Our brand sells nostalgic tin toys to adult collectors and has them made under contract. We need a wind-up tin robot that walks across a table and beats a drum as it goes. The owner winds it with a removable key, sets it down, and watches it step forward while the left and right drumsticks strike in turn. It should look like a robot of the 1950s: square head, antenna, bent arms, and a drum carried in front.

It lives indoors on shelves and smooth tables, uses no batteries, and is sold as a display piece, not as a child's toy. It must fit our gift box with the key packed beside it. People will wind it until it stops and then try a little further, so the winding parts must bear a firm hand in the winding direction. It must not fall over as it walks. We don't expect repairs inside, but a lost key must be replaceable.

| Target or limit | Value |
|---|---|
| Yearly volume | 50,000 |
| Height, with antenna | 115 mm at most |
| Depth, with drum | 75 mm at most |
| Width, key removed | 65 mm at most |
| Mass, with key | 100 g at most |
| Pace, freshly wound | about 1.5 strides a second, one beat of each stick per stride |
| Swing of each stick | about 40 degrees |
| Run from one full winding | 15 strides or more |
| Hand torque on the key, winding direction | 0.25 N·m without damage |
| Walking surface | smooth, level table; stays upright |
| Cost at the factory gate | 6 US dollars at most |

The designer's answer:

**What the walk and the drumming ask of one crank**

A stride lifts the body over the standing foot. At the 100 g limit the toy weighs 0.98 N. With a crank throw of 1.5 mm, lifting it takes 0.98 × 1.5 = 1.5 N·mm. An arm of about 7 g, with its weight 13 mm out, needs 0.9 N·mm at the shoulder, which adds about 0.4 N·mm at the crank. That makes 1.9 N·mm before friction. I allow 2.8, an estimate still to be tested.

The other load is the hand: 0.25 N·m on the key, about three times what the wound spring gives back.

**Feet that reach under the body**

Each leg rides on an eccentric of one crankshaft and slides on a guide 30 mm above it. The throws are opposed, so one foot rises as the other bears. The sole lies 23 mm below the crank, so each foot swings 1.5 × 53/30 = 2.65 mm either way.

With plain soles side by side, the inner edges lie 6.5 mm from the middle. The centre of mass would then hang outside the standing foot, and the toy would tip. So each sole has two prongs, 3.7 mm wide, which reach 5.5 mm past the middle. Both feet carry them at the same places fore and aft, and they travel round each other. With the cranks level they are 5.3 − 3.7 = 1.6 mm apart. With the cranks upright one passes over the other with 2.5 mm between them. In between, as the soles also tilt, the gap closes to about 0.6 mm. Play of 0.25 mm at crank and guide can take up most of that, so the worst case must be worked out, and the prongs narrowed if they touch.

**Arms worked by the legs**

A link from the crankshaft to each arm would force the stick into the drum and need two more jointed pieces. Instead, a ledge in each leg presses down a finger 3.2 mm behind the shoulder axis. The ledge picks up the finger about 0.65 mm above mid height and carries it to 1.5 mm below. That turns the arm asin(0.65/3.2) + asin(1.5/3.2) = 40 degrees. When the leg rises, the arm falls by its own weight and the stick strikes freely. A lug in a curved slot of the torso's side stops an arm that is lifted by hand.

**Spring and gearing**

The mainspring is hardened strip, 6 by 0.25 mm and about 570 mm long. At 4.5 turns it gives 206,000 × 6 × 0.25³/12 × 2π × 4.5/570 = 80 N·mm. The mean bending stress is 6 × 80/(6 × 0.25²) = 1,280 N/mm², high but usual for a preset clock spring. The worst coil, though, sees 1,430 of the 1,440 N/mm² from which the strip springs back. The spring maker must confirm that, or the coils be respaced.

A single 35:10 step would be cheaper. It would leave more torque, but the spring would drop below 2.8 N·mm after about 13 strides, short of the 15 asked. A second step of 36:15 makes 8.4 crank turns for one of the arbor. With a third lost to friction, the crank gets 0.66 × 80/8.4 = 6.3 N·mm fully wound, and 2.8 at two turns. The 2.5 turns between give 21 strides. An idler sets the crank turning the way that walks forward.

Left alone, the spring would run off in a rush. Two more steps, 36:10 and 27:10, drive a ten-tooth star wheel that shakes a weighted pallet. At 1.5 strides a second the star turns 6.1 times a second, so the pallet beats at about 61 Hz. I estimate that the toy rocks sideways at about 3.2 Hz, and the pace must stay well below that.

**A motor thin enough to stand between the legs**

The motor is 11.2 mm over its plates, so the leg bars run close outside it and the arms stay within the box. Four pillars bent from one plate replace separate spacers, and their tabs close the other plate. The lower two also pass through the torso's floor and hold a strap under it. Two bushes on the guide pin reach the torso's sides and steady the motor's top.

Shafts run in pierced holes with 0.1 mm of play. At these forces and at most 365 rpm, bought bearings would be wasted money.

**Which wheels may be plastic**

The main wheel pushes its pinion with 80/8.75 = 9.1 N on a 0.5 module tooth, so the second wheel is die-cast zinc. Beyond it the tooth force is 80/3.5/7.2 = 3.2 N. That bends a tooth to about 3.2/(0.9 × 0.4 × 0.31) = 29 N/mm², against some 45 for moist nylon, so moulded acetal and nylon serve. They are paired so that unlike materials meet. Cranks, arm levers and pallet are zinc castings: the first two for strength in small sections, the pallet for its weight.

**Winding, and the firm hand**

A sprung plate on the arbor's square clicks into ten windows of the main wheel, so the key flies back 36 degrees at most. The spring winds solid, which is the stop.

At 0.25 N·m the 2.7 mm square sees 250/(0.208 × 2.7³) = 61 N/mm². The solid coil is about 7 mm in radius, so the spring's outer eye takes 250/7.1 = 35 N. On its 1.3 mm radius that bends the strip to about 730 N/mm². Annealed strip would open, so the eye stays hard and only the inner end is softened for its bend. The key's own weak place is the 1 mm neck between stem and wings, at roughly 150 N/mm² in shear when figured as a plain open strip. Soft steel often yields near 200 N/mm² in tension, so in shear at about 0.58 × 200 = 116, and by this sum the neck would twist. So the key is stamped from HC340LA, a cold-rolled steel with a yield of at least 340 N/mm², good for 0.58 × 340 = 197 in shear. Before release it must bear 0.25 N·m undamaged in a test of its neck and its tight folds, which may crack in that steel.

**A body closed without screws**

The cost limit settles the body. Tinplate of 0.25 mm is printed flat, stamped or drawn, and joined by its own tabs, which saves every screw, weld and rivet in the shell. At 50,000 a year the dies are well spread. The torso is one folded strip with two flanged sides. The strip's folds are relieved at their ends, and drawn pieces have rounded edges.

Legs, arm plates and motor plates are zinc-plated 0.5 mm steel. Each leg is one stamping with its sole. Shafts, pins and studs are cold headed, and one pattern of shaft serves four wheels and the pallet. The mainspring, stick springs and antenna are made to drawing by a spring maker. There is no wiring.

**Closing it up, once**

Wheels are pressed up to the collars of their shafts and set in the motor case. The arbor, post and spring follow, and the cover closes them in. Then come cranks, legs, guide pin and bushes. The head is tabbed to the torso strip, and the drum is clinched on before its bottom closes it. The motor goes in from the side, and strap and shoulder rod follow. Each arm is built into its torso side on the bench, with the lever pressed on from inside. The sides go on last and their tabs are pushed in. The inside can't be serviced without bending tabs. The key slides off and is replaceable.

**Check against the brief**

- Volume, 50,000: met; every piece comes from a die, mould, header, coiler or bar lathe, and the arbor's slit is cut afterwards.
- Height: met, about 101 of 115 mm at the top of the step.
- Depth: met, about 67 of 75 mm with a foot fully back.
- Width: met, 55.7 of 65 mm over the arms.
- Gift box: not shown. The key is about 38 by 30 mm, and the buyer must give the box's inner size.
- Mass: met by estimate, 78 to 90 g of 100 with the key.
- Pace: to be tested; the pallet's weight is the adjustment.
- Stick swing: met, about 40 degrees.
- Run: 21 strides calculated; to be tested with real friction.
- Key torque: met by calculation, with roughly 150 N/mm² in the key's neck against 197; neck and folds to be tested.
- Upright on a level table: to be tested.
- Cost: not costed; the maker's quote must be held against the 6 dollars before release. Tabs, headed shafts, pierced bearings and the single spring serve it.

Three more weak spots stay open. Nothing slips if the key is forced backwards: 0.25 N·m would put about 10 N on the nylon idler's teeth, enough to strip them. The key needs a one-way clutch. There is no brake, so the owner must hold the legs while winding. The pace also sags as the spring runs down. Whether these two will do is still to be asked of the buyer; if not, the pallet needs a stop lever and the spring a flatter pull.

design.py (build123d, millimetres) builds the pieces and their assembly, and ends with product, the parts list, where each made piece names the folder of its shop programs. Its other words: bodies: what moves as one, the first standing still; joins: how the copies of a body hold; joints: a tree, each at 0 in the pose drawn; loose: taken away before the rest moves; flexible: thin and springy; stops: copies that meet at the end of a range; loops: pins that close a linkage; couples: gears, screws, belts and cables; followers: pushed along until they touch; springs: their two ends; order: each copy with the way it comes from, and how far; show: about six seconds of the product at work; set: formed after fitting; along: threaded on before the wire is fixed; pushed: stays until it is moved on; bends: pressed aside as the other moves; yearly: how many are made in a year; spec: the ratings, loads, sizes and flows of such a product; drives: what moves each axis; tools: tool points with their payload; balances: it walks, flies, swims or balances. Part 1 of 2:

FILE: design.py
"""Wind-up tin drummer robot: a spring motor walks it on two pronged feet, and the legs swing its drumsticks."""
from functools import cache
from math import acos, asin, atan2, cos, degrees, dist, hypot, pi, radians, sin, sqrt, tan

from build123d import *


# Pieces that lie across the toy are drawn in side view: X forward, Y up, Z to its right.
# Head and drum are drawn upright: X forward, Y to its left, Z up.

# Sheet and tabs
TIN = 0.25                  # tinplate
PLATE = 0.5                 # plated strip of legs, arms and motor
LAP = 0.03                  # room for the varnish between two sheets
TAB_W, TAB_FOLD = 2.4, 1.8
SLOT_PLAY = 0.3
FIT = 0.03                  # interference on knurls, flats and squares
PLAY = 0.25                 # the pins of legs and arms in their holes
PIVOT_PLAY = 0.1            # a shaft in a bearing that one stroke pierces with its neighbours
END_PLAY = 0.15             # at each end
LEAD_IN = 0.3               # chamfer of shaft ends and bores

# Torso: its corners run from the belly's foot over chest and top to the back
TORSO_W, TORSO_BOTTOM, TORSO_TOP = 40, 19, 62
TORSO = [(15, TORSO_BOTTOM), (21.5, 25.5), (21.5, 42), (12.5, TORSO_TOP), (-13.5, TORSO_TOP), (-17, 58.5), (-18.5, 22.5), (-15, TORSO_BOTTOM)]
GROIN, BELLY, CHEST, TOP, BACK = 0, 1, 2, 3, 5      # the faces that start at these corners
SIDE_TABS = {GROIN: [4.6], BELLY: [7], CHEST: [5, 16.5], TOP: [5.5, 21], BACK: [4.5, 18, 32]}
FLANGE, FLANGE_R, WRAP_R = 3, 0.5, 1
WRAP_W, RELIEF_Y, RELIEF_R = 38.4, 16, 0.85
TEE_BAR, TEE_STEM = (3.4, 0.7), (0.8, 2.1)
FLAP_X, FLAP_W, LIP_X, FLAP_NOTCH = 9, 13, 13.2, (1.6, 2.3)
PANEL_H = 0.7
CHEST_PANELS = [(0, 13, 14.6, 10.6), (-12, 10.8, 3, 15), (12, 10.8, 3, 15)]     # across, up the chest, width, height
STRAP_L, STRAP_W = 30, 10.5
KEYHOLE_D = 7
ARM_SLOT_W, ARM_SLOT_ENDS = 3.4, (150, 218)

# Axes, one above the other in the torso's middle
SHOULDER_Z, ARBOR_Z = 46, 33.5
CRANK_Z, GUIDE_Z = 23, 53
THROW = 1.5
CRANK_POSE = 10

# Head
HEAD_W, HEAD_FRONT, HEAD_BACK, HEAD_CUT = 29, 12.5, -12.5, 5.5
HEAD_FOOT, HEAD_TOP, HEAD_R = 65, 86, 1.2
NECK_IN, NECK_GAP = 1.7, 0.8
SEAM_GAP, SEAM_STEP, SEAM_FINGERS = 0.2, 0.5, [(68, 72), (78, 82)]
CAP_TABS_Y, CAP_TAB_W = 7, 3
NECK_TABS_Y = 7
VISOR = [(-11.6, 72), (-3.2, 72), (0, 75), (3.2, 72), (11.6, 72), (11.6, 84), (-11.6, 84)]
WINDOW = [(-8.9, 75), (-4.3, 75), (0, 79), (4.3, 75), (8.9, 75), (8.9, 81.2), (-8.9, 81.2)]
MOUTH = [(-11.2, 66.6), (11.2, 66.6), (11.2, 70.6), (2.8, 70.6), (0, 73.6), (-2.8, 70.6), (-11.2, 70.6)]
FACE_H, FACE_SLOPE = 0.6, 0.8
LIPS_Z, LIPS, LIPS_H = 68.6, (19.6, 1.9), 0.3
EYE_Y, EYE_Z, EYE_D, EYE_H = 5.9, 78.2, 5, 0.3
CAP_SKIRT, CAP_H, CAP_R = 1.2, 1.3, 1.1
CROWN_IN, CROWN_SLOPE, CROWN_H = 2.4, 1.8, 1.4
CROWN_DOME_D, CROWN_DOME_H = 14, 0.7
EAR_X, EAR_Z, EAR_D, EAR_H, EAR_R = 0.5, 75.5, 12, 3.2, 1
EAR_DOME_D, EAR_DOME_H = 9.2, 2.2
EAR_NOTCH = (1.3, 1.1)
EAR_TABS = (60, 180, 300)
WIRE_D, ANTENNA_X, ANTENNA_BEND_R = 0.8, 2, 1
ANTENNA_HOOK_Z, ANTENNA_HOOK = 78.5, 2.5
COIL_R, COIL_TURNS, COIL_Z, COIL_ARCH, ANTENNA_KNEE = 4.3, 8, 92.6, 4, 45

# Drum
DRUM_D, DRUM_H, DRUM_R, DRUM_TOP = 26, 9.8, 1.6, 32
LID_D, LID_H, LID_R = 27.8, 2.5, 0.75
DRUM_TABS = (0, 120, 240)
BRACKET_Z, BRACKET_W, BRACKET_H = 28.3, 7, 3

# Arms
UPPER_ARM, UPPER_ARM_ANGLE, FOREARM, FOREARM_ANGLE = 20, -32, 18, 36
SHOULDER_BOSS, ELBOW_BOSS, HAND_BOSS = (8.2, 6.3, 2), (5.7, 5.3, 1.2), (6.3, 4.9, 1.2)     # radius, height, edge
LINK_W, LINK_H, LINK_R, CROOK_R = 7.4, 4.1, 1.2, 13
ELBOW_DISH, PALM_DISH = (3.4, 0.5), (3.6, 0.9)      # radius, depth
CLAW_ROOT, CLAW_GAP, CLAW_FLARE, CLAW_R, GROOVE_W = 4.6, 3, 35, 1.4, 1.8
ARM_Y, ARM_RIM = 21, 0.25
SHOULDER_TABS, ELBOW_TAB = (100, -120), -60
LUG_R, LUG_W, LUG_L = 6.3, 3.4, 2.2
ARM_MID = -10.5             # the hand's line when the legs are level
ROD_D, ROD_HALF = 2, 11.5
HUB_D, HUB_COLLAR_D, HUB_SEAT, HUB_HEAD, HUB_STUB_D = 3.6, 4.8, 3, (3.8, 0.4), 2.2
LEVER_R, FINGER_D, FINGER_Y, LEVER_Y, LEVER_WEB = 3.2, 1.8, 5.3, 7.5, (2.8, 2.5)
SLEEVE_D, SLEEVE_CORE_D, SLEEVE_FLOOR, DRAFT = 5.2, 2.6, 1, 1
STICK_OUT, STICK_D, STICK_WIRE, STICK_FREE, STUD_COLLAR = 2.3, 2.5, 0.3, 11, (3.2, 0.5)
SPIGOT_D, SPIGOT_L, STUD_HEAD = 2, 2.6, (2.8, 0.4)      # the coil is opened by 0.1 over each spigot
TIP_L, TIP_D, TIP_COLLAR_D, TIP_WAIST_D, TIP_COLLAR, TIP_CROWN, TIP_LAND = 5.4, 5.2, 4.2, 3.8, 1.4, 1.7, 0.4

# Legs and feet
LEG_Y, LEG_L, LEG_W = 6.5, CRANK_Z, 11.2
SHIN_Y, SHIN_TOP, SHIN_R, SHIN_TABS = 13.7, 4.5, 0.6, (0, -12)
HEEL, TOE, FOOT_Y, HEEL_R, TOE_R = -16.5, 18.5, 20.8, 3.5, 5.5
FOOT_ARCH = [(HEEL - 1, 5.4), (-1, 8.1), (TOE + 1, 4.4)]
FOOT_DRAFT, FOOT_R = 7, 2.5
PRONGS_X, PRONG_W, PRONG_L = (-11.2, 12), 3.7, 12       # squeezed by 1, the prongs butt on the other sole
TONGUE_W, TONGUE_L, TONGUE_RISE = 2.6, 4, 9
INNER_TABS_X, OUTER_TABS_X, FOOT_TAB_W = 7.4, 9, 2.2
HIP_W, ARBOR_WINDOW, ROD_WINDOW, FINGER_WINDOW = 15, (7.8, 8.8), (3.4, 5.6), (5, 6)
GUIDE_D, GUIDE_HALF, GUIDE_FLANGE, GUIDE_TUBE = 2.8, 11, (5, 0.8), (4.2, 2.2)

# Key
KEY_T, KEY_STEM, KEY_SCARF, KEY_NECK = 1, 24, 3, 8
KEY_TIP_Y = 9               # its mouth butts on the arbor's bush, clear of the leg
WING_PITCH, WING_R, WING_HOLE_D, WING_SADDLE = 17.8, 6, 6.4, 12
KEY_POSE = 0

# Spring motor
MOTOR_Y, MOTOR_L, MOTOR_TOP, LOBE_R = 5.1, 25, 57, 2.5
PILLAR_X, PILLAR_H = 11.25, 4.4
PAD_D, PAD_H = 5, 0.75
PIN_D, PIVOT_D, PIN_OUT, COLLAR = 1.5, 1, 0.75, (2.4, 0.4)
MAIN_MODULE, MODULE, PRESSURE, BACKLASH, SHIFT = 0.5, 0.4, 20, 0.05, 0.35
MAIN_TEETH, PINION_TEETH, SECOND_TEETH, THIRD_TEETH, IDLER_TEETH, CRANK_TEETH = 35, 10, 36, 27, 18, 15
MAIN_T, WHEEL_T, IDLER_T, GEAR_HUB = 1, 0.9, 1.6, (3.6, 1.5)
MAIN_LEVEL, RATCHET_LEVEL, PINION_LEVEL, THIRD_LEVEL = 1.4, 2.5, 1.3, 1.55
SQUARE, SQUARE_R, ARBOR_END, ARBOR_POINT = 2.7, 0.45, 18, 0.8
ARBOR_D, ARBOR_PIVOT_D, ARBOR_CORE_D, ARBOR_SLIT, ARBOR_OUT = 3.6, 3.2, 4.4, 0.9, 0.8
BUSH_D, BUSH_JOURNAL_D = 6.2, 5
RATCHET_T, RATCHET_R, RATCHET_BAR, CLICKS, CLICK_WINDOW = 0.3, 5.7, 3, 10, (2, 1.6)
PAWL_W, PAWL_ARC, PAWL_L, PAWL_DIP = 1.6, 105, 1.45, 25
SPRING_T, SPRING_W, SPRING_CORE, SPRING_BEND_R, SPRING_TAIL_Y = 0.25, 6, 2.7, 1.15, -0.3
SPRING_COILS = [(5, 0.31, 0.5), (1, 0.31, 0.7), (8, 0.57, 0.7)]     # how many, their pitch on the crowded side, and on the open side
SPRING_CROWDED, SPRING_END, EYE_R = -55, 145, 1.3
POST_D, WIND_TURNS = 2.2, 4.5
THIRD_ANGLE, ESCAPE_ANGLE, PALLET_ANGLE = 80, 160, 90       # each shaft as seen from the one before
STAR_TEETH, STAR_R, STAR_ROOT = 10, 4.6, 3.1
PALLET_SPAN, PALLET_T, PALLET_SWING, NOSE_R, NOSE_AT = 6.9, 1.2, 11, 0.3, 4.7
BOB_AT, BOB_ANGLE, BOB_D, BOB_T, BOB_ARM, BOB_ARM_ANGLE = 11, 190, 6, 2.9, 1.4, 200
CRANKSHAFT_D, CRANKSHAFT_COLLAR_D, CRANK_SEAT, CRANK_PILOT, CRANK_FLAT = 2, 3, 3.2, 0.8, 0.55
SHEAVE_D, SHEAVE_L, CRANK_FLANGE, CRANK_PIN_D, CRANK_PINCH = 6.2, 3.3, (7.2, 0.7), 2, (1.1, 1.2)


def polar(radius, angle, centre=(0, 0)):
    return (centre[0] + radius * cos(radians(angle)), centre[1] + radius * sin(radians(angle)))


def bearing(a, b):
    return degrees(atan2(b[1] - a[1], b[0] - a[0]))


def apex(a, from_a, b, from_b):
    """The point left of the line a to b that has these distances from both."""
    base = dist(a, b)
    return polar(from_a, bearing(a, b) + degrees(acos((from_a ** 2 + base ** 2 - from_b ** 2) / (2 * from_a * base))), a)


def inset(points, by, closed=True):
    """The corners of a line moved to its left: into an outline that runs anticlockwise."""
    moved = []
    for k, p in enumerate(points):
        before, after = bearing(points[k - 1], p), bearing(p, points[(k + 1) % len(points)])
        if not closed:
            before, after = after if k == 0 else before, before if k == len(points) - 1 else after
        half = ((after - before + 180) % 360 - 180) / 2
        moved.append(polar(by / cos(radians(half)), before + half + 90, p))
    return moved


def rounded(points, radius):
    """An outline with all its corners rounded."""
    with BuildSketch(mode=Mode.PRIVATE) as outline:
        Polygon(*points, align=None)
        fillet(outline.vertices(), radius)
    return outline.sketch


def strip(points, thickness, radius):
    """The section of a sheet that is folded along this middle line, with this inside radius."""
    left, right = inset(points, thickness / 2, False), inset(points, -thickness / 2, False)
    with BuildSketch(mode=Mode.PRIVATE) as section:
        Polygon(*right, *left[::-1], align=None)
        for k in range(1, len(points) - 1):
            turns_left = sin(radians(bearing(points[k], points[k + 1]) - bearing(points[k - 1], points[k]))) > 0
            for corner, r in zip((left[k], right[k]) if turns_left else (right[k], left[k]), (radius, radius + thickness)):
                fillet(section.vertices().sort_by_distance((*corner, 0))[0], r)
    return section.sketch


def frustum(plane, foot, top, height):
    """A straight-sided pad between two outlines."""
    return Solid.make_loft([(plane * foot).face().outer_wire(), (plane.offset(height) * top).face().outer_wire()], ruled=True)


def dome(diameter, height, wall=0.0):
    """The cap of a ball, of this height above z = 0; with a wall, the room inside it."""
    radius = (diameter ** 2 / 4 + height ** 2) / (2 * height)
    with BuildPart(mode=Mode.PRIVATE) as cap:
        with Locations((0, 0, height - radius)):
            Sphere(radius - wall)
        split(bisect_by=Plane.XY.offset(-wall - LAP))
    return cap.part


def boss(radius, height, edge, wall=0.0, skirt=0.0):
    """A round pressing with a rounded edge; with a wall, the room inside it."""
    with BuildPart(mode=Mode.PRIVATE) as round_boss:
        with BuildSketch(Plane.XY.offset(-skirt)):
            Circle(radius - wall)
        extrude(amount=height - wall + skirt)
        fillet(round_boss.edges().sort_by(Axis.Z)[-1], edge - wall)
    return round_boss.part


def rim_tabs(outer, inner, places, through, folded, fold=TAB_FOLD):
    """Tabs on the rim of a pressing at z = 0: they pass a sheet of thickness `through` and are folded inward under it.
    Each place has its x pointing out of the wall."""
    with BuildPart(mode=Mode.PRIVATE) as tabs:
        with BuildSketch() as stubs:
            with Locations(*places):
                Rectangle(4 * TIN, TAB_W)
            add(outer, mode=Mode.INTERSECT)
            add(inner, mode=Mode.SUBTRACT)
        extrude(stubs.sketch, amount=through + LAP + TIN + (0 if folded else fold), dir=(0, 0, -1))
        if folded:
            with BuildSketch(Plane.XY.offset(-through - LAP - TIN)):
                with Locations(*places):
                    Rectangle(2 * (fold + TIN), TAB_W)
                add(inner, mode=Mode.INTERSECT)
            extrude(amount=TIN)
    return tabs.part


def spot(point, angle=0):
    return Location((*point, 0), (0, 0, angle))


# Places that follow from the sizes
WRAP = inset(TORSO, TIN + LAP)
FLOOR = TORSO_BOTTOM + 2 * TIN + LAP
ROOF = TORSO_TOP - TIN - LAP
DRUM_X = WRAP[BELLY][0] + LAP + DRUM_D / 2
ARBOR, SHOULDER, CRANK, GUIDE = (0, ARBOR_Z), (0, SHOULDER_Z), (0, CRANK_Z), (0, GUIDE_Z)
SECOND = polar(MAIN_MODULE * (MAIN_TEETH + PINION_TEETH) / 2, 0, ARBOR)
IDLER = apex(SECOND, MODULE * ((SECOND_TEETH + IDLER_TEETH) / 2 - SHIFT), CRANK, MODULE * ((IDLER_TEETH + CRANK_TEETH) / 2 + SHIFT))
THIRD = polar(MODULE * (SECOND_TEETH + PINION_TEETH) / 2, THIRD_ANGLE, SECOND)
ESCAPE = polar(MODULE * (THIRD_TEETH + PINION_TEETH) / 2, ESCAPE_ANGLE, THIRD)
PALLET = polar(PALLET_SPAN, PALLET_ANGLE, ESCAPE)
SHAFTS = [SECOND, IDLER, THIRD, ESCAPE, PALLET]
ARBOR_POSE = KEY_POSE - 45          # the key's seam lies on a corner of the square
ELBOW = polar(UPPER_ARM, UPPER_ARM_ANGLE)
HAND = polar(FOREARM, FOREARM_ANGLE, ELBOW)
STICK = polar(STICK_OUT, FOREARM_ANGLE, HAND)
LUG_ANGLE = 180 - ARM_MID
ARM_DOWN = degrees(asin((DRUM_TOP + TIP_D / 2 - SHOULDER_Z) / hypot(*STICK))) - bearing((0, 0), STICK)
MOTOR_OUT = MOTOR_Y + PLATE
SIDE_IN = TORSO_W / 2 - TIN


# ---------------------------------------------------------------- torso

def facet(edge, along=0.0, deep=0.0):
    """The plane of one face of the torso: x across the toy, y along the outline, z outward."""
    start, angle = TORSO[edge], bearing(TORSO[edge], TORSO[(edge + 1) % len(TORSO)])
    return Plane((*polar(deep, angle + 90, polar(along, angle, start)), 0), (0, 0, -1), (*polar(1, angle - 90), 0))


def emboss(plane, foot, top, height, thickness):
    """Raises a pad from the sheet whose face is this plane."""
    add(frustum(plane, foot, top, height))
    add(frustum(plane.offset(-thickness), foot, top, height), mode=Mode.SUBTRACT)


def neck_tab_places(outline, by):
    """The neck's tabs, with x pointing outward: two under the face, one under each ear, two beside the seam."""
    front = [spot((HEAD_FRONT - by, y)) for y in (-NECK_TABS_Y, NECK_TABS_Y)]
    sides = [spot((EAR_X, s * (HEAD_W / 2 - by)), s * 90) for s in (-1, 1)]
    return front + sides + [behind(outline, s, HEAD_W / 2 - HEAD_CUT - TAB_W, by) for s in (-1, 1)]


def make_torso_wrap():
    """Belly, chest, top and back in one strip. Its edges lie under the flanges of the sides."""
    middle = inset(TORSO, 1.5 * TIN + LAP)
    face = TIN + LAP
    with BuildPart() as wrap:
        with BuildSketch():
            add(strip([(FLAP_X, middle[0][1]), *middle, (-FLAP_X, middle[0][1])], TIN, WRAP_R))
        extrude(amount=WRAP_W / 2, both=True)
        # The bottom is open for the legs, between two flaps that carry the motor
        with BuildSketch(Plane.XZ.offset(-TORSO_BOTTOM)):
            with Locations((0, (FLAP_W + WRAP_W) / 2), (0, -(FLAP_W + WRAP_W) / 2)):
                Rectangle(2 * LIP_X, WRAP_W)
            with GridLocations(2 * PILLAR_X, 0, 2, 1):
                Rectangle(PLATE + SLOT_PLAY, TAB_W + SLOT_PLAY)
        extrude(amount=1, both=True, mode=Mode.SUBTRACT)
        with BuildSketch(facet(GROIN)):
            with GridLocations(FLAP_W + FLAP_NOTCH[0], 0, 2, 1):
                Rectangle(FLAP_NOTCH[0], 2 * FLAP_NOTCH[1])
        extrude(amount=-2 * FLAP_NOTCH[1], mode=Mode.SUBTRACT)
        # Each fold is relieved at both ends
        with BuildSketch(Plane.XY.offset(RELIEF_Y), Plane.XY.offset(-TORSO_W / 2)):
            with Locations(*middle):
                Circle(RELIEF_R)
        extrude(amount=TORSO_W / 2 - RELIEF_Y, mode=Mode.SUBTRACT)
        # T-slots for the tabs of the sides
        bar = TORSO_W / 2 - FLANGE - TEE_BAR[1] / 2 - 2 * LAP
        with BuildSketch(*[facet(edge, along) for edge, places in SIDE_TABS.items() for along in places]):
            with Locations((bar, 0), (-bar, 0)):
                Rectangle(TEE_BAR[1], TEE_BAR[0])
            with Locations((bar - TEE_STEM[1] / 2 + TEE_BAR[1] / 2, 0), (TEE_STEM[1] / 2 - TEE_BAR[1] / 2 - bar, 0)):
                SlotOverall(TEE_STEM[1], TEE_STEM[0])
        extrude(amount=-1, mode=Mode.SUBTRACT)
        # Under the flange the lowest slots run out to the edge, for the tabs that locate the sides
        with BuildSketch(facet(GROIN, *SIDE_TABS[GROIN])):
            with GridLocations(2 * bar + FLANGE, 0, 2, 1):
                Rectangle(FLANGE, TAB_W + SLOT_PLAY)
        extrude(amount=-1, mode=Mode.SUBTRACT)
        # Slots for the neck
        with BuildSketch(Plane.XZ.offset(-TORSO_TOP)):
            with Locations(*neck_tab_places(head_outline(), NECK_IN + TIN / 2)):
                Rectangle(TIN + SLOT_PLAY, TAB_W + SLOT_PLAY)
        extrude(amount=1, mode=Mode.SUBTRACT)
        # Slots for the drum's bracket
        with BuildSketch(facet(BELLY, BRACKET_Z - TORSO[BELLY][1])):
            with GridLocations(BRACKET_W - PLATE, 0, 2, 1):
                Rectangle(PLATE + SLOT_PLAY, BRACKET_H + SLOT_PLAY)
        extrude(amount=-1, mode=Mode.SUBTRACT)
        # Meter panel and the two grilles
        for across, up, width, height in CHEST_PANELS:
            with BuildSketch(mode=Mode.PRIVATE) as foot:
                with Locations((across, 0)):
                    RectangleRounded(width + 2 * PANEL_H, height + 2 * PANEL_H, 2 * TIN + PANEL_H)
            with BuildSketch(mode=Mode.PRIVATE) as top:
                with Locations((across, 0)):
                    RectangleRounded(width, height, 2 * TIN)
            emboss(facet(CHEST, up, face), foot.sketch, top.sketch, PANEL_H, TIN)
    return wrap.part


def make_torso_side(keyhole, folded=True):
    """A flanged side with its outer face on z = 0; its tabs are pushed down into the wrap's slots."""
    bend = FLANGE_R + TIN
    panel = inset(TORSO, bend)
    flange = strip([(bend, -TIN / 2), (TIN / 2, -TIN / 2), (TIN / 2, -FLANGE)], TIN, FLANGE_R)
    turn = -FLANGE - 1.5 * TIN
    tab = strip([(TIN / 2, 1 - FLANGE), (TIN / 2, turn), (TAB_FOLD - TIN, turn)], TIN, TIN)
    straight = strip([(TIN / 2, 1 - FLANGE), (TIN / 2, 1 - FLANGE - tab.area / TIN)], TIN, TIN)
    with BuildPart() as side:
        with BuildSketch():
            Polygon(*panel, align=None)
            with Locations(SHOULDER):
                Circle((HUB_D + PLAY) / 2, mode=Mode.SUBTRACT)
            SlotArc(Edge.make_three_point_arc(*[polar(LUG_R, a, SHOULDER) for a in (ARM_SLOT_ENDS[0], 180, ARM_SLOT_ENDS[1])]), ARM_SLOT_W, mode=Mode.SUBTRACT)
            if keyhole:
                with Locations(ARBOR):
                    Circle(KEYHOLE_D / 2, mode=Mode.SUBTRACT)
        extrude(amount=-TIN)
        for edge, (a, b) in enumerate(zip(panel, panel[1:] + panel[:1])):
            angle = bearing(a, b)
            inward, ahead = (*polar(1, angle + 90), 0), (*polar(1, angle), 0)
            with BuildSketch(Plane((*polar(bend, angle - 90, polar(SLOT_PLAY, angle, a)), 0), inward, ahead)):
                add(flange)
            extrude(amount=dist(a, b) - 2 * SLOT_PLAY)
            for along in SIDE_TABS.get(edge, []):
                with BuildSketch(Plane(facet(edge, along).origin, inward, ahead)):
                    add(tab if folded or edge == GROIN else straight)       # eight tabs are folded after fitting, and the lowest in the die
                extrude(amount=TAB_W / 2, both=True)
    return side.part


def make_right_side(folded=True):
    return make_torso_side(True, folded)


def make_left_side(folded=True):
    with BuildPart() as side:
        add(mirror(make_torso_side(False, folded), Plane.XY, mode=Mode.PRIVATE))
    return side.part


def make_crotch_strap():
    with BuildPart() as strap:
        with BuildSketch():
            RectangleRounded(STRAP_L, STRAP_W, 1.5)
            with GridLocations(2 * PILLAR_X, 0, 2, 1):
                Rectangle(PLATE + SLOT_PLAY, TAB_W + SLOT_PLAY, mode=Mode.SUBTRACT)
        extrude(amount=TIN)
    return strap.part


# ---------------------------------------------------------------- head

HEAD_CORNER = HEAD_BACK + HEAD_CUT
HEAD_REAR = HEAD_CUT * sqrt(2) + HEAD_W / 2 - HEAD_CUT      # from the cheek's end round to the seam


def head_outline(closed=True):
    """The head in plan. Before it is closed round the cap, the wall's two ends stand straight back."""
    half = HEAD_W / 2
    rear = [(HEAD_CORNER, half), (HEAD_BACK, half - HEAD_CUT)] if closed else [(HEAD_CORNER - 2 * HEAD_REAR, half)]
    return [(HEAD_FRONT, -half), (HEAD_FRONT, half), *rear, *[(x, -y) for x, y in rear[::-1]]]


def behind(outline, side, along, by):
    """A place on the back wall, so far along from its corner and so far inside, with x pointing outward."""
    if len(outline) == 4:
        return spot((HEAD_CORNER - HEAD_CUT * sqrt(2) - along, side * (HEAD_W / 2 - by)), side * 90)
    return spot((HEAD_BACK + by, side * (HEAD_W / 2 - HEAD_CUT - along)), 180)


def cap_tab_places(outline, by):
    return [spot((HEAD_FRONT - by, y)) for y in (-CAP_TABS_Y, CAP_TABS_Y)] + [behind(outline, s, HEAD_W / 2 - HEAD_CUT - CAP_TABS_Y + 1, by) for s in (-1, 1)]


def head_body(wall, closed=True, past=0.0):
    """The head's outside, with the face raised from it and the neck leaning in; with a wall, the room inside it."""
    outline, lean = head_outline(closed), atan2(NECK_IN, HEAD_FOOT - ROOF)
    knee = wall * tan(lean / 2)
    full, neck = rounded(inset(outline, wall), HEAD_R - wall), rounded(inset(outline, wall + NECK_IN), HEAD_R - wall)
    face, flank = Plane.YZ.offset(HEAD_FRONT - wall), wall * tan(atan2(FACE_H, FACE_SLOPE) / 2)
    with BuildPart(mode=Mode.PRIVATE) as head:
        with BuildSketch(Plane.XY.offset(HEAD_FOOT + knee)):
            add(full)
        extrude(amount=HEAD_TOP + past - HEAD_FOOT - knee)
        add(frustum(Plane.XY.offset(ROOF + LAP + knee), neck, full, HEAD_FOOT - ROOF - LAP))
        with BuildSketch(Plane.XY.offset(ROOF + LAP + knee)):
            add(neck)
        extrude(amount=-(knee + past + 1))
        add(frustum(face, rounded(inset(VISOR, flank), 1), rounded(inset(VISOR, flank + FACE_SLOPE), 0.6), FACE_H))
        add(frustum(face, rounded(inset(WINDOW, -flank), 0.5), rounded(inset(WINDOW, -flank - FACE_SLOPE), 0.8), FACE_H), mode=Mode.SUBTRACT)
        add(frustum(face, rounded(inset(MOUTH, flank), 0.8), rounded(inset(MOUTH, flank + FACE_SLOPE), 0.5), FACE_H))
        lips = [(x * LIPS[0] / 2, LIPS_Z + z * LIPS[1] / 2) for x, z in ((-1, -1), (1, -1), (1, 1), (-1, 1))]
        add(frustum(face.offset(FACE_H), rounded(inset(lips, flank), 0.5), rounded(inset(lips, flank + LIPS_H * FACE_SLOPE / FACE_H), 0.3), LIPS_H))
        with Locations(face):
            with Locations((-EYE_Y, EYE_Z), (EYE_Y, EYE_Z)):
                Cone(EYE_D / 2 - flank, EYE_D / 2 - flank - EYE_H * FACE_SLOPE / FACE_H, EYE_H, align=(Align.CENTER, Align.CENTER, Align.MIN))
    return head.part


EAR_TURN = degrees(acos((ANTENNA_X - EAR_X) / (EAR_D / 2)))     # the ear's notch lies under the antenna's leg


def head_piercings():
    """The slots for an ear's tabs and the hole for the antenna, in side view."""
    with BuildSketch(mode=Mode.PRIVATE) as holes:
        with Locations(*[spot(polar(EAR_D / 2 - TIN, EAR_TURN + a, (EAR_X, EAR_Z)), EAR_TURN + a) for a in EAR_TABS]):
            Rectangle(2 * TIN + SLOT_PLAY, TAB_W + SLOT_PLAY)
        with Locations((ANTENNA_X, ANTENNA_HOOK_Z)):
            Circle((WIRE_D + 2 * SLOT_PLAY) / 2)
    return holes.sketch


def make_head_wall(folded=True, pierced=True):
    """Pressed as a channel with the face in its web, then closed round the cap with a fingered seam at the back."""
    outline, ends = head_outline(folded), HEAD_W / 2 - HEAD_CUT
    with BuildPart() as wall:
        add(head_body(0, folded))
        add(head_body(TIN, folded, 1), mode=Mode.SUBTRACT)
        split(bisect_by=Plane.XY.offset(ROOF + LAP))
        # The neck is notched at each corner
        corners = [spot((HEAD_FRONT, s * HEAD_W / 2), s * 45) for s in (-1, 1)]
        if folded:
            corners += [spot((x, s * y), s * a) for s in (-1, 1) for (x, y), a in zip(outline[2:4], (112.5, 157.5))]
        else:
            corners += [spot((HEAD_CORNER - d, s * HEAD_W / 2), s * 90) for s in (-1, 1) for d in (0, HEAD_CUT * sqrt(2))]
        with BuildSketch(Plane.XY.offset(HEAD_FOOT)):
            with Locations(*corners):
                Rectangle(4 * NECK_IN + 1, NECK_GAP)
        extrude(amount=ROOF - HEAD_FOOT, mode=Mode.SUBTRACT)
        # Seam
        for side in (-1, 1):
            steps = [ROOF, *[z for finger in SEAM_FINGERS for z in finger], HEAD_TOP]
            for k, (low, high) in enumerate(zip(steps, steps[1:])):
                stop = ends - SEAM_GAP / 2 + side * SEAM_STEP * (k % 2)
                reach = SEAM_GAP if folded else 2 * HEAD_REAR
                with BuildSketch(Plane.XY.offset(low)):
                    with Locations(behind(outline, side, stop + reach / 2, 0)):
                        Rectangle(4 * NECK_IN if folded else HEAD_W, reach)
                extrude(amount=high - low, mode=Mode.SUBTRACT)
        if pierced:
            with BuildSketch(Plane.XZ):
                add(head_piercings())
            extrude(amount=HEAD_W, both=True, mode=Mode.SUBTRACT)
        # Tabs into the cap, and through the torso's top
        lip = TAB_FOLD - 2 * TIN
        with Locations(*cap_tab_places(outline, TIN)):
            with Locations((0, 0, HEAD_TOP)):
                Box(TIN, CAP_TAB_W, TIN + (0 if folded else lip), align=(Align.MIN, Align.CENTER, Align.MIN))
                if folded:
                    Box(lip, CAP_TAB_W, TIN, align=(Align.MAX, Align.CENTER, Align.MIN))
        with Locations(*neck_tab_places(outline, NECK_IN + TIN)):
            with Locations((0, 0, ROOF + LAP)):
                Box(TIN, TAB_W, 2 * (TIN + LAP) + (0 if folded else lip), align=(Align.MIN, Align.CENTER, Align.MAX))
            if folded:
                with Locations((0, 0, ROOF - TIN - LAP)):
                    Box(lip, TAB_W, TIN, align=(Align.MAX, Align.CENTER, Align.MAX))
    return wall.part


def cap_body(wall, skirt=CAP_SKIRT):
    """The cap, with z = 0 at the top of the head's wall; with a wall, the room inside it."""
    outline, flank = inset(head_outline(), TIN + LAP), wall * tan(atan2(CROWN_H, CROWN_SLOPE) / 2)
    with BuildPart(mode=Mode.PRIVATE) as cap:
        with BuildSketch(Plane.XY.offset(-skirt)):
            add(rounded(inset(outline, wall), CAP_R + TIN - wall))
        extrude(amount=skirt + CAP_H - wall)
        fillet(cap.edges().group_by(Axis.Z)[-1], CAP_R - wall)
        add(frustum(Plane.XY.offset(CAP_H - wall), rounded(inset(outline, CROWN_IN + flank), 1), rounded(inset(outline, CROWN_IN + CROWN_SLOPE + flank), 1), CROWN_H))
        fillet(cap.edges().group_by(Axis.Z)[-1], 0.8 - wall)
        with Locations(((HEAD_FRONT + HEAD_BACK) / 2, 0, CAP_H + CROWN_H)):
            add(dome(CROWN_DOME_D, CROWN_DOME_H, wall))
    return cap.part


def cap_slots():
    """The slots for the wall's tabs, as (x, y) in plan."""
    return [(place.position.X, place.position.Y) for place in cap_tab_places(head_outline(), 2 * TIN)]


def make_head_cap(pierced=True):
    with BuildPart() as cap:
        add(cap_body(0))
        add(cap_body(TIN, CAP_SKIRT + 1), mode=Mode.SUBTRACT)
        if pierced:
            with Locations(*[(x, y, TIN / 2) for x, y in cap_slots()]):
                Box(2, CAP_TAB_W + SLOT_PLAY, TIN + SLOT_PLAY / 2, mode=Mode.SUBTRACT)
    return cap.part


def ear_body(wall, skirt=0.0):
    with BuildPart(mode=Mode.PRIVATE) as ear:
        add(boss(EAR_D / 2, EAR_H, EAR_R, wall, skirt))
        with Locations((0, 0, EAR_H)):
            add(dome(EAR_DOME_D, EAR_DOME_H, wall))
    return ear.part


def ring(diameter):
    with BuildSketch(mode=Mode.PRIVATE) as disc:
        Circle(diameter / 2)
    return disc.sketch


def make_ear(folded=True):
    with BuildPart() as ear:
        add(ear_body(0))
        add(ear_body(TIN, 1), mode=Mode.SUBTRACT)
        with Locations((EAR_D / 2, 0, 0)):
            Box(2, EAR_NOTCH[0], 2 * EAR_NOTCH[1], mode=Mode.SUBTRACT)
        add(rim_tabs(ring(EAR_D), ring(EAR_D - 2 * TIN), [spot(polar(EAR_D / 2, a), a) for a in EAR_TABS], TIN + LAP, folded))
    return ear.part


ANTENNA_Y = HEAD_W / 2 + WIRE_D / 2 + 2 * LAP
ANTENNA_START = ((ANTENNA_X, ANTENNA_HOOK - ANTENNA_Y, ANTENNA_HOOK_Z), (0, -1, 0), (0, 0, 1))      # place, heading, side of the first bend


def antenna_moves():
    """The wire from one hook to the other, as (twist about the wire, straight length, then bend angle, radius, pitch).
    A small twist at the top of each turn arches the coil over the head."""
    tilts = [COIL_ARCH * ((COIL_TURNS - 1) / 2 - k) for k in range(COIL_TURNS)]
    end_turn = 90 + ANTENNA_KNEE
    pitch = 2 * ANTENNA_Y / (end_turn / 180 + sum(cos(radians(t)) for t in tilts))
    knee = ANTENNA_BEND_R * tan(radians(ANTENNA_KNEE / 2))
    hook, slant = ANTENNA_HOOK - ANTENNA_BEND_R, COIL_R / tan(radians(ANTENNA_KNEE)) - knee
    leg = COIL_Z - COIL_R / sin(radians(ANTENNA_KNEE)) - knee - ANTENNA_HOOK_Z - ANTENNA_BEND_R
    coil = [(now - before, 0, 360, COIL_R, pitch) for before, now in zip([0, *tilts], tilts)]
    return [(0, hook, 90, ANTENNA_BEND_R, 0), (90, leg, ANTENNA_KNEE, ANTENNA_BEND_R, 0), (180, slant, end_turn, COIL_R, pitch), *coil,
            (-tilts[-1], 0, end_turn, COIL_R, pitch), (180, slant, ANTENNA_KNEE, ANTENNA_BEND_R, 0), (90, leg, 90, ANTENNA_BEND_R, 0), (0, hook, 0, 0, 0)]


def make_antenna():
    """Its two hooks spring into holes under the ears."""
    at, heading, toward = map(Vector, ANTENNA_START)
    across, runs = toward, []
    for twist, length, angle, radius, pitch in antenna_moves():
        toward = toward.rotate(Axis((0, 0, 0), heading), twist)
        if length:
            runs.append([Plane(at, across, heading), Plane(at + heading * length, across, heading)])
            at += heading * length
        if angle:
            axis, steps = Axis((0, 0, 0), heading.cross(toward)), max(round(angle / 30), 3)
            runs.append([Plane(at + (toward - toward.rotate(axis, a)) * radius + axis.direction * (pitch * a / 360), across.rotate(axis, a), heading.rotate(axis, a))
                         for a in (angle * k / steps for k in range(steps + 1))])
            at, heading, toward, across = runs[-1][-1].origin, heading.rotate(axis, angle), toward.rotate(axis, angle), across.rotate(axis, angle)
    skin = [face for run in runs for face in Shell.make_loft([Wire.make_circle(WIRE_D / 2, plane) for plane in run]).faces()]
    ends = [Face(Wire.make_circle(WIRE_D / 2, plane)) for plane in (runs[0][0], runs[-1][-1])]
    with BuildPart() as antenna:
        add(Solid(Shell(skin + ends)), clean=False)
    return antenna.part


# ---------------------------------------------------------------- drum

def bracket_slots():
    """The slots in the drum's wall, as (y, z) on the cup."""
    return [(s * (BRACKET_W - PLATE) / 2, BRACKET_Z - DRUM_TOP + DRUM_H) for s in (-1, 1)]


def make_drum_cup(folded=True, pierced=True):
    with BuildPart() as cup:
        add(boss(DRUM_D / 2, DRUM_H, DRUM_R))
        add(boss(DRUM_D / 2, DRUM_H, DRUM_R, TIN, 1), mode=Mode.SUBTRACT)
        if pierced:
            with BuildSketch(Plane.YZ):     # for the bracket
                with Locations(*bracket_slots()):
                    Rectangle(PLATE + SLOT_PLAY, BRACKET_H + SLOT_PLAY)
            extrude(amount=-DRUM_D, mode=Mode.SUBTRACT)
        add(rim_tabs(ring(DRUM_D), ring(DRUM_D - 2 * TIN), [spot(polar(DRUM_D / 2, a), a) for a in DRUM_TABS], TIN + 2 * LAP, folded, TAB_W))
    return cup.part


def lid_slots():
    with BuildSketch(mode=Mode.PRIVATE) as slots:
        with Locations(*[spot(polar((DRUM_D - TIN) / 2, a), a) for a in DRUM_TABS]):
            Rectangle(2 * TIN, TAB_W + SLOT_PLAY)
    return slots.sketch


def make_drum_bottom(pierced=True):
    """Drawn bottom up, as it lies in its die."""
    with BuildPart() as lid:
        add(boss(LID_D / 2, LID_H, LID_R))
        add(boss(LID_D / 2, LID_H, LID_R, TIN, 1), mode=Mode.SUBTRACT)
        if pierced:
            extrude(lid_slots(), amount=LID_H, mode=Mode.SUBTRACT)
    return lid.part


def make_drum_bracket(folded=True):
    """A staple from inside the drum through the belly, with the drum's axis as its origin."""
    half = (BRACKET_W - PLATE) / 2
    web = PLATE + PLATE / 2 - sqrt((DRUM_D / 2 - TIN) ** 2 - half ** 2)
    inside = -DRUM_D / 2 - TIN - 2 * LAP - PLATE / 2
    leg = [(inside, half + TAB_W), (inside, half), (web, half)] if folded else [(inside - TAB_W + PLATE / 2, half), (web, half)]
    with BuildPart() as bracket:
        with BuildSketch():
            add(strip(leg + [(x, -y) for x, y in leg[::-1]], PLATE, PLATE / 2))
        extrude(amount=BRACKET_H / 2, both=True)
    return bracket.part


# ---------------------------------------------------------------- arms

def claw_outline(wall):
    """The hand about its own centre, with x along the forearm: a disc with the claw's gap."""
    radius, root = HAND_BOSS[0] - wall, (CLAW_ROOT, CLAW_GAP / 2)
    mouth = polar(HAND_BOSS[0], CLAW_FLARE, root)
    with BuildSketch(mode=Mode.PRIVATE) as claw:
        Circle(radius)
        Polygon(*inset([root, (root[0], -root[1]), (mouth[0], -mouth[1]), mouth], -wall), align=None, mode=Mode.SUBTRACT)
        fillet(claw.vertices().group_by(Axis.X)[-1], CLAW_R - wall)
    return claw.sketch


def links_outline(wall):
    middle = [(0, 0), ELBOW, polar(FOREARM - HAND_BOSS[0] / 2, FOREARM_ANGLE, ELBOW)]
    over, under = inset(middle, LINK_W / 2 - wall, False), inset(middle, wall - LINK_W / 2, False)
    with BuildSketch(mode=Mode.PRIVATE) as links:
        Polygon(*under, *over[::-1], align=None)
        fillet(links.vertices().sort_by_distance((*over[1], 0))[0], CROOK_R + wall)
        fillet(links.vertices().sort_by_distance((*under[1], 0))[0], LINK_W / 2 - wall)
    return links.sketch


@cache
def arm_outline(wall):
    with BuildSketch(mode=Mode.PRIVATE) as arm:
        add(links_outline(wall))
        Circle(SHOULDER_BOSS[0] - wall)
        with Locations(ELBOW):
            Circle(ELBOW_BOSS[0] - wall)
        with Locations(spot(HAND, FOREARM_ANGLE)):
            add(claw_outline(wall))
    return arm.sketch


def arm_body(wall, skirt=0.0):
    """Shoulder, elbow and claw with the lower links between them; with a wall, the room inside them."""
    with BuildPart(mode=Mode.PRIVATE) as links:
        extrude(Plane.XY.offset(-skirt) * links_outline(wall), amount=LINK_H - wall + skirt, dir=(0, 0, 1))
        fillet(links.edges().group_by(Axis.Z)[-1], LINK_R - wall)
    with BuildPart(mode=Mode.PRIVATE) as claw:
        extrude(Plane.XY.offset(-skirt) * claw_outline(wall), amount=HAND_BOSS[1] - wall + skirt, dir=(0, 0, 1))
        fillet(claw.edges().group_by(Axis.Z)[-1], HAND_BOSS[2] - wall)
    palm_r, palm_deep = PALM_DISH
    with BuildPart(mode=Mode.PRIVATE) as arm:
        add(links.part)
        add(boss(*SHOULDER_BOSS, wall, skirt))
        with Locations(ELBOW):
            add(boss(*ELBOW_BOSS, wall, skirt))
        with Locations(spot(HAND, FOREARM_ANGLE)):
            add(claw.part)
        with Locations(Location((*ELBOW, ELBOW_BOSS[1]), (180, 0, 0))):
            add(dome(2 * ELBOW_DISH[0], ELBOW_DISH[1], -wall), mode=Mode.SUBTRACT)
        # The palm is sunk, and a groove runs from it out through the claw's gap
        palm, flank = Plane(Location((*HAND, HAND_BOSS[1] - palm_deep - wall), (0, 0, FOREARM_ANGLE))), wall * tan(pi / 8)
        with Locations(palm):
            Cone(palm_r - palm_deep + flank, palm_r + flank + LAP, palm_deep + LAP, align=(Align.CENTER, Align.CENTER, Align.MIN), mode=Mode.SUBTRACT)
        with BuildSketch(Plane(palm.origin, palm.y_dir, palm.x_dir)):
            floor, brim = GROOVE_W / 2 + flank, palm_deep + LAP
            Polygon((-floor, 0), (floor, 0), (floor + brim, brim), (-floor - brim, brim), align=None)
        extrude(amount=HAND_BOSS[0], mode=Mode.SUBTRACT)
    return arm.part


def arm_tab_places():
    """Two tabs on the shoulder, one under the elbow, and the one in the claw's gap that is folded over the collar of the stick's stud."""
    return [*[spot(polar(SHOULDER_BOSS[0], a), a) for a in SHOULDER_TABS], spot(polar(ELBOW_BOSS[0], ELBOW_TAB, ELBOW), ELBOW_TAB), spot(polar(CLAW_ROOT, FOREARM_ANGLE, HAND), FOREARM_ANGLE)]


@cache
def make_right_arm_shell(folded=True):
    *rim, claw = arm_tab_places()
    with BuildPart() as shell:
        add(arm_body(0))
        add(arm_body(TIN, 1), mode=Mode.SUBTRACT)
        add(rim_tabs(arm_outline(0), arm_outline(TIN), rim, PLATE + LAP, folded))
        add(rim_tabs(arm_outline(0), arm_outline(TIN), [claw], PLATE + LAP + STUD_COLLAR[1], folded, CLAW_ROOT - STICK_OUT - STICK_D / 2 - TIN - LAP))
    return shell.part


def make_left_arm_shell(folded=True):
    with BuildPart() as shell:
        add(mirror(make_right_arm_shell(folded), Plane.XY, mode=Mode.PRIVATE))
    return shell.part


@cache
def make_right_arm_plate():
    """Backs the shell. Its lug stands in the curved slot of the torso's side, and stops an arm that is lifted by hand."""
    root = LUG_R - 2 * PLATE
    with BuildPart() as plate:
        with BuildSketch():
            add(arm_outline(-ARM_RIM))
            with Locations(*arm_tab_places()):
                Rectangle(2 * (TIN + 2 * LAP), TAB_W + 2 * SLOT_PLAY, mode=Mode.SUBTRACT)
            with Locations(spot(polar(SHOULDER_BOSS[0], LUG_ANGLE), LUG_ANGLE)):
                Rectangle(2 * (SHOULDER_BOSS[0] - root + PLATE), LUG_W + 2.4 * PLATE, mode=Mode.SUBTRACT)
            RectangleRounded(SQUARE + LAP, SQUARE + LAP, SQUARE_R, rotation=LUG_ANGLE, mode=Mode.SUBTRACT)
            with Locations(STICK):
                Circle((SPIGOT_D + PIVOT_PLAY) / 2, mode=Mode.SUBTRACT)
        extrude(amount=PLATE)
        with BuildSketch(Plane((0, 0, 0), (*polar(1, LUG_ANGLE), 0), (*polar(1, LUG_ANGLE - 90), 0))):
            add(strip([(root - 2 * PLATE, PLATE / 2), (LUG_R, PLATE / 2), (LUG_R, -LUG_L)], PLATE, PLATE))
        extrude(amount=LUG_W / 2, both=True)
    return plate.part


def make_left_arm_plate():
    with BuildPart() as plate:
        add(mirror(make_right_arm_plate(), Plane.XY, mode=Mode.PRIVATE))
    return plate.part


def turned(steps, bore=0.0):
    """A round piece from (diameter, from, to) steps along z."""
    with BuildPart(mode=Mode.PRIVATE) as piece:
        with BuildSketch(Plane.XZ):
            for diameter, low, high in steps:
                with Locations((bore / 2, low)):
                    Rectangle((diameter - bore) / 2, high - low, align=Align.MIN)
        revolve(axis=Axis.Z)
    return piece.part


def upset(head, shank_area, core=0.0):
    """The length of a shank that is upset into this head."""
    return head[1] * (head[0] ** 2 - core ** 2) / (4 * shank_area / pi - core ** 2)


def squared(low, high):
    """Leaves a square of what lies between two levels."""
    with BuildSketch(Plane.XY.offset(low), mode=Mode.PRIVATE) as waste:
        Circle(2 * SQUARE)
        RectangleRounded(SQUARE, SQUARE, SQUARE_R, mode=Mode.SUBTRACT)
    extrude(waste.sketch, amount=high - low, dir=(0, 0, 1), mode=Mode.SUBTRACT)


SLEEVE_END = SIDE_IN - END_PLAY
HUB_COLLAR, HUB_SHOULDER = ARM_Y - TORSO_W / 2 - END_PLAY, SLEEVE_END - ARM_Y
SQUARE_AREA = SQUARE ** 2 - (4 - pi) * SQUARE_R ** 2
HUB_STAKE = PLATE + upset(HUB_HEAD, SQUARE_AREA, HUB_STUB_D)
HUB_STEPS = [(HUB_D, HUB_SHOULDER - HUB_SEAT, -HUB_COLLAR), (HUB_COLLAR_D, -HUB_COLLAR, 0), (HUB_D, 0, HUB_STAKE), (HUB_STUB_D, HUB_STAKE, PLATE + SHOULDER_BOSS[1] - TIN)]

def make_arm_hub(staked=True):
    """One square is staked into the arm plate, and the lever is pressed on the other up to the journal, which turns in the torso's side.
    The stub reaches the crown of the shell, and takes the thrust of that pressing."""
    with BuildPart() as hub:
        add(turned(HUB_STEPS))
        chamfer(hub.faces().sort_by(Axis.Z)[0].edges(), ARBOR_POINT)
        chamfer(hub.faces().sort_by(Axis.Z)[-1].edges(), LEAD_IN)
        squared(HUB_SHOULDER - HUB_SEAT, HUB_SHOULDER)
        squared(0, HUB_STAKE)
        if staked:
            add(turned([(HUB_D, PLATE + HUB_HEAD[1], HUB_STAKE)], HUB_STUB_D), mode=Mode.SUBTRACT)
            add(turned([(HUB_HEAD[0], PLATE, PLATE + HUB_HEAD[1])]))
    return hub.part


LEVER_SEAT, LEVER_BORE_END = SLEEVE_END - HUB_SEAT, ROD_HALF + LEAD_IN


def make_arm_lever():
    """A sleeve that turns on the shoulder rod, with a finger on +x that lies under a ledge of the leg."""
    web_top = LEVER_Y + LEVER_WEB[1]
    with BuildPart() as lever:
        with BuildSketch(Plane.XY.offset(LEVER_Y)):
            Circle(SLEEVE_D / 2)
            SlotCenterPoint((LEVER_R / 2, 0), (LEVER_R, 0), LEVER_WEB[0])
        extrude(amount=LEVER_WEB[1])
        with BuildSketch(Plane.XY.offset(web_top)):
            Circle(SLEEVE_D / 2)
        extrude(amount=SLEEVE_END - web_top, taper=DRAFT)
        with BuildSketch(Plane.XY.offset(FINGER_Y)):
            with Locations((LEVER_R, 0)):
                Circle(FINGER_D / 2)
        extrude(amount=LEVER_Y - FINGER_Y)
        chamfer(lever.faces().sort_by(Axis.Z)[0].edges(), LEAD_IN)
        with BuildSketch(Plane.XY.offset(LEVER_Y)):
            Circle((ROD_D + END_PLAY) / 2)
        extrude(amount=LEVER_BORE_END - LEVER_Y, mode=Mode.SUBTRACT)
        chamfer(lever.faces().filter_by(Plane.XY).sort_by(Axis.Z)[1].inner_wires().sort_by(Axis.X)[0].edges(), LEAD_IN)
        with BuildSketch(Plane.XY.offset(LEVER_SEAT)):
            RectangleRounded(SQUARE - FIT, SQUARE - FIT, SQUARE_R - FIT / 2)
        extrude(amount=HUB_SEAT, mode=Mode.SUBTRACT)
        with BuildSketch(Plane.XY.offset(LEVER_SEAT)):
            Circle(SLEEVE_CORE_D / 2)
        extrude(amount=LEVER_BORE_END + SLEEVE_FLOOR - LEVER_SEAT, taper=DRAFT, mode=Mode.SUBTRACT)
    return lever.part


def pivoted(steps):
    """A shaft of these steps with a lead-in at each end."""
    with BuildPart() as shaft:
        add(turned(steps))
        chamfer([shaft.faces().sort_by(Axis.Z)[k].edge() for k in (0, -1)], LEAD_IN)
    return shaft.part


ROD_STEPS = [(ROD_D, -ROD_HALF, ROD_HALF)]


def make_shoulder_rod():
    """Lies in the motor's plates, shut in between the floors of the two levers' bores."""
    return pivoted(ROD_STEPS)


STICK_L = STICK_FREE - STUD_COLLAR[1]
STUD_STEPS = [(SPIGOT_D, -STUD_COLLAR[1] - SPIGOT_L, -STUD_COLLAR[1]), (STUD_COLLAR[0], -STUD_COLLAR[1], 0), (SPIGOT_D, 0, PLATE + upset(STUD_HEAD, pi * SPIGOT_D ** 2 / 4))]


def make_stick_stud(staked=True):
    """Riveted into the hand against its collar, and knurled for the coil."""
    with BuildPart() as stud:
        add(turned([*STUD_STEPS[:2], (SPIGOT_D, 0, PLATE), (STUD_HEAD[0], PLATE, PLATE + STUD_HEAD[1])] if staked else STUD_STEPS))
        chamfer(stud.faces().sort_by(Axis.Z)[0].edges(), LEAD_IN)
    return stud.part


def make_stick_spring():
    """Close wound, with its turns pressed together so that it stands stiff. Eight turns grip each spigot, and a pull tightens them."""
    with BuildPart() as spring:
        with BuildSketch():
            Circle(STICK_D / 2)
            Circle(STICK_D / 2 - STICK_WIRE, mode=Mode.SUBTRACT)
        extrude(amount=STICK_L)
    return spring.part


TIP_CROWN_R = (TIP_D ** 2 / 4 + TIP_CROWN ** 2) / (2 * TIP_CROWN)


def make_stick_tip():
    """The face that the coil butts on lies on z = 0."""
    brim = TIP_L - TIP_CROWN
    with BuildPart() as tip:
        with BuildSketch(Plane.XZ):
            with BuildLine():
                Polyline((0, TIP_L), (0, -SPIGOT_L), (SPIGOT_D / 2 - LEAD_IN, -SPIGOT_L), (SPIGOT_D / 2, LEAD_IN - SPIGOT_L), (SPIGOT_D / 2, 0),
                         (TIP_COLLAR_D / 2, 0), (TIP_COLLAR_D / 2, TIP_COLLAR - TIP_LAND), (TIP_WAIST_D / 2, TIP_COLLAR), (TIP_WAIST_D / 2, TIP_COLLAR + TIP_LAND),
                         (TIP_D / 2, brim - TIP_LAND), (TIP_D / 2, brim))
                RadiusArc((TIP_D / 2, brim), (0, TIP_L), -TIP_CROWN_R)
            make_face()
        revolve(axis=Axis.Z)
    return tip.part


# ---------------------------------------------------------------- legs

SOLE = Plane((0, -LEG_L, 0), (1, 0, 0), (0, 1, 0))      # the underside of the right sole; its y points inward
FOOT_TABS = [(s * INNER_TABS_X, -LEG_Y, 90) for s in (-1, 1)] + [(s * OUTER_TABS_X, -FOOT_Y, -90) for s in (-1, 1)]


def foot_outline(wall):
    """The right foot in plan, with y across the toy."""
    with BuildSketch(mode=Mode.PRIVATE) as foot:
        Polygon(*inset([(HEEL, -FOOT_Y), (TOE, -FOOT_Y), (TOE, -LEG_Y), (HEEL, -LEG_Y)], wall), align=None)
        fillet(foot.vertices().group_by(Axis.X)[0], HEEL_R - wall)
        fillet(foot.vertices().group_by(Axis.X)[-1], TOE_R - wall)
    return foot.sketch


def tongue_plane(x, y, angle):
    """The upright plane through a foot tab: x out of the foot's wall, y up from the floor."""
    return Plane((x, y, 0), (*polar(1, angle), 0), (*polar(1, angle - 90), 0))


@cache
def make_right_leg():
    """Sole, prongs and leg bar in one stamping, with the crank's axis as its origin."""
    arbor, rod, guide = (z - CRANK_Z for z in (ARBOR_Z, SHOULDER_Z, GUIDE_Z))
    half, hip, fork = LEG_W / 2, HIP_W / 2, guide + THROW + GUIDE_D / 2 + 0.4
    ankle, relief = 4 * PLATE - LEG_L, PLATE
    with BuildPart() as sole:
        with BuildSketch():
            add(foot_outline(0))
            with Locations(*[(x, -LEG_Y) for x in PRONGS_X]):
                SlotOverall(2 * PRONG_L, PRONG_W, rotation=90)
            with Locations(*[spot((x, y), a) for x, y, a in FOOT_TABS]):
                Rectangle(2 * (TONGUE_L + relief), TONGUE_W + 2 * relief, mode=Mode.SUBTRACT)
            with Locations((0, -LEG_Y)):
                Rectangle(LEG_W + relief, 4 * PLATE, mode=Mode.SUBTRACT)
        extrude(amount=PLATE)
        root = (-TONGUE_L + relief, PLATE / 2)
        with BuildSketch(*[tongue_plane(*tab) for tab in FOOT_TABS]):
            add(strip([(-TONGUE_L - 2 * relief, PLATE / 2), root, polar(TONGUE_L - relief - TIN - 3 * LAP, TONGUE_RISE, root)], PLATE, PLATE))
        extrude(amount=TONGUE_W / 2, both=True)
    with BuildPart() as leg:
        add(SOLE * sole.part)
        with BuildSketch(Plane.ZY):
            add(strip([(LEG_Y + 3 * PLATE, PLATE / 2 - LEG_L), (LEG_Y + PLATE / 2, PLATE / 2 - LEG_L), (LEG_Y + PLATE / 2, ankle)], PLATE, PLATE))
        extrude(amount=half, both=True)
        with BuildSketch(Plane.XY.offset(LEG_Y)) as bar:
            Polygon((-half, ankle), (half, ankle), (half, SHIN_TOP - 1), (hip, arbor - 2), (hip, arbor + 2), (hip / 2, rod), (hip / 2, fork), (-hip / 2, fork),
                    (-hip, rod + 2.5), (-hip, arbor - 2), (-half, SHIN_TOP - 1), align=None)
            fillet(bar.vertices().filter_by_position(Axis.Y, SHIN_TOP, fork), 1.5)
            Circle((SHEAVE_D + PLAY) / 2, mode=Mode.SUBTRACT)
            with Locations((0, arbor)):
                RectangleRounded(*ARBOR_WINDOW, 3, mode=Mode.SUBTRACT)
            with Locations((0, rod)):
                RectangleRounded(*ROD_WINDOW, 1.2, mode=Mode.SUBTRACT)
            with Locations((0, rod + FINGER_D / 2)):        # its top is the ledge that works the arm
                RectangleRounded(*FINGER_WINDOW, 0.5, align=Align.MAX, mode=Mode.SUBTRACT)
            with Locations((0, fork)):
                SlotCenterToCenter(2 * (fork - guide + THROW + PLAY), GUIDE_D + PLAY, rotation=90, mode=Mode.SUBTRACT)
            with Locations(*[(x, y) for x in (-half, half) for y in SHIN_TABS]):
                Rectangle(2 * (TIN + 2 * LAP), TAB_W + SLOT_PLAY, mode=Mode.SUBTRACT)
        extrude(amount=PLATE)
    return leg.part


def make_left_leg():
    with BuildPart() as leg:
        add(mirror(make_right_leg(), Plane.XY, mode=Mode.PRIVATE))
    return leg.part


def make_leg_shell(folded=True):
    """A channel over the leg bar, with the crank's axis as its origin; the foot's notch holds its lower end."""
    x, rim, web = (LEG_W - TIN) / 2, LEG_Y + PLATE + LAP, SHIN_Y - TIN / 2
    foot, under = 2 * PLATE + END_PLAY - LEG_L, LEG_Y - LAP - TIN / 2
    tab = [(x, rim + 1), (x, under), (x - TAB_FOLD + 2 * TIN, under)] if folded else [(x, rim + 1), (x, under - TAB_FOLD + 2.5 * TIN)]
    with BuildPart() as shell:
        with BuildSketch(Plane.XZ.offset(-foot)):
            add(strip([(-x, rim), (-x, web), (x, web), (x, rim)], TIN, SHIN_R))
        extrude(amount=foot - SHIN_TOP)
        with BuildSketch(*[Plane.XZ.offset(-y) for y in SHIN_TABS]):
            add(strip(tab, TIN, TIN / 2))
            mirror(about=Plane.YZ)
        extrude(amount=TAB_W / 2, both=True)
        with BuildSketch(Plane.XY.offset(SHIN_Y)):
            Circle((CRANK_PIN_D + PLAY) / 2)
        extrude(amount=-TIN, mode=Mode.SUBTRACT)
    return shell.part


def foot_body(wall, skirt=0.0):
    """The right foot with its rim on z = 0; with a wall, the room inside it."""
    (x0, z0), _, (x1, z1) = FOOT_ARCH
    with BuildPart(mode=Mode.PRIVATE) as foot:
        extrude(foot_outline(wall), amount=max(z for _, z in FOOT_ARCH) + 1, dir=(0, 0, 1), taper=FOOT_DRAFT)
        with BuildSketch(Plane.XZ):
            with BuildLine():
                ThreePointArc(*[(x, z - wall) for x, z in FOOT_ARCH])
                Polyline((x1, z1 - wall), (x1, -1), (x0, -1), (x0, z0 - wall))
            make_face()
        extrude(amount=2 * FOOT_Y, mode=Mode.INTERSECT)
        fillet(foot.faces().sort_by(Axis.Z)[-1].edges(), FOOT_R - wall)
        if skirt:
            extrude(foot_outline(wall), amount=skirt, dir=(0, 0, -1))
    return foot.part


def foot_notch():
    """The room for the leg in the right foot."""
    with BuildPart(mode=Mode.PRIVATE) as notch:
        with BuildSketch():
            with Locations((0, SHIN_R - LEG_Y)):
                RectangleRounded(LEG_W + SLOT_PLAY, SHIN_Y - LEG_Y + SHIN_R + SLOT_PLAY / 2, SHIN_R, align=(Align.CENTER, Align.MAX))
        extrude(amount=2 * FOOT_ARCH[1][1])
    return notch.part


@cache
def make_right_foot(folded=True):
    """Its rim stands on the sole, and four tabs are folded under the sole's tongues."""
    rise = tan(radians(TONGUE_RISE))
    seat = (TONGUE_L - PLATE) * rise - PLATE - 3 * LAP
    hook = [(0, 0), (0, seat - TIN), (-TAB_FOLD, seat - TIN - TAB_FOLD * rise), (-TAB_FOLD, seat - TAB_FOLD * rise), (-TIN, seat - TIN * rise), (-TIN, 0)]
    straight = [(0, 0), (0, seat - TAB_FOLD), (-TIN, seat - TAB_FOLD), (-TIN, 0)]
    with BuildPart() as foot:
        add(foot_body(0))
        add(foot_body(TIN, 1), mode=Mode.SUBTRACT)
        add(foot_notch(), mode=Mode.SUBTRACT)
        with BuildSketch(*[tongue_plane(*tab) for tab in FOOT_TABS]):
            Polygon(*(hook if folded else straight)[::-1], align=None)
        extrude(amount=FOOT_TAB_W / 2, both=True)
    return foot.part


def make_left_foot(folded=True):
    with BuildPart() as foot:
        add(mirror(make_right_foot(folded), Plane.XZ, mode=Mode.PRIVATE))
    return foot.part


GUIDE_STEPS = [(PIN_D, -GUIDE_HALF, GUIDE_HALF)]
GUIDE_FLANGE_Y = LEG_Y + PLATE + END_PLAY


def make_guide_pin():
    """Knurled at both ends for the bushes."""
    return pivoted(GUIDE_STEPS)


def make_guide_bush():
    """Pressed on the guide pin up to the motor's pad. The leg's fork slides on its spigot behind the flange,
    and its tube reaches the torso's side and steadies the top of the motor."""
    pad, tube, end = MOTOR_OUT + PAD_H, GUIDE_FLANGE_Y + GUIDE_FLANGE[1], SIDE_IN - 2 * LAP
    with BuildPart() as bush:
        add(turned([(GUIDE_D, pad, GUIDE_FLANGE_Y)], PIN_D + PIVOT_PLAY))
        add(turned([(GUIDE_FLANGE[0], GUIDE_FLANGE_Y, tube)]))
        with BuildSketch(Plane.XY.offset(tube)):
            Circle(GUIDE_TUBE[0] / 2)
        extrude(amount=end - tube, taper=DRAFT)
        with BuildSketch(Plane.XY.offset(GUIDE_HALF)):
            Circle(GUIDE_TUBE[1] / 2)
        extrude(amount=end - GUIDE_HALF, taper=-DRAFT, mode=Mode.SUBTRACT)
        Cylinder((PIN_D - FIT) / 2, TORSO_W, mode=Mode.SUBTRACT)
    return bush.part


# ---------------------------------------------------------------- key

KEY_SOCKET = SQUARE + PIVOT_PLAY
KEY_SIDE = KEY_SOCKET + KEY_T
KEY_KEEL = (-KEY_SIDE / sqrt(2), 0)
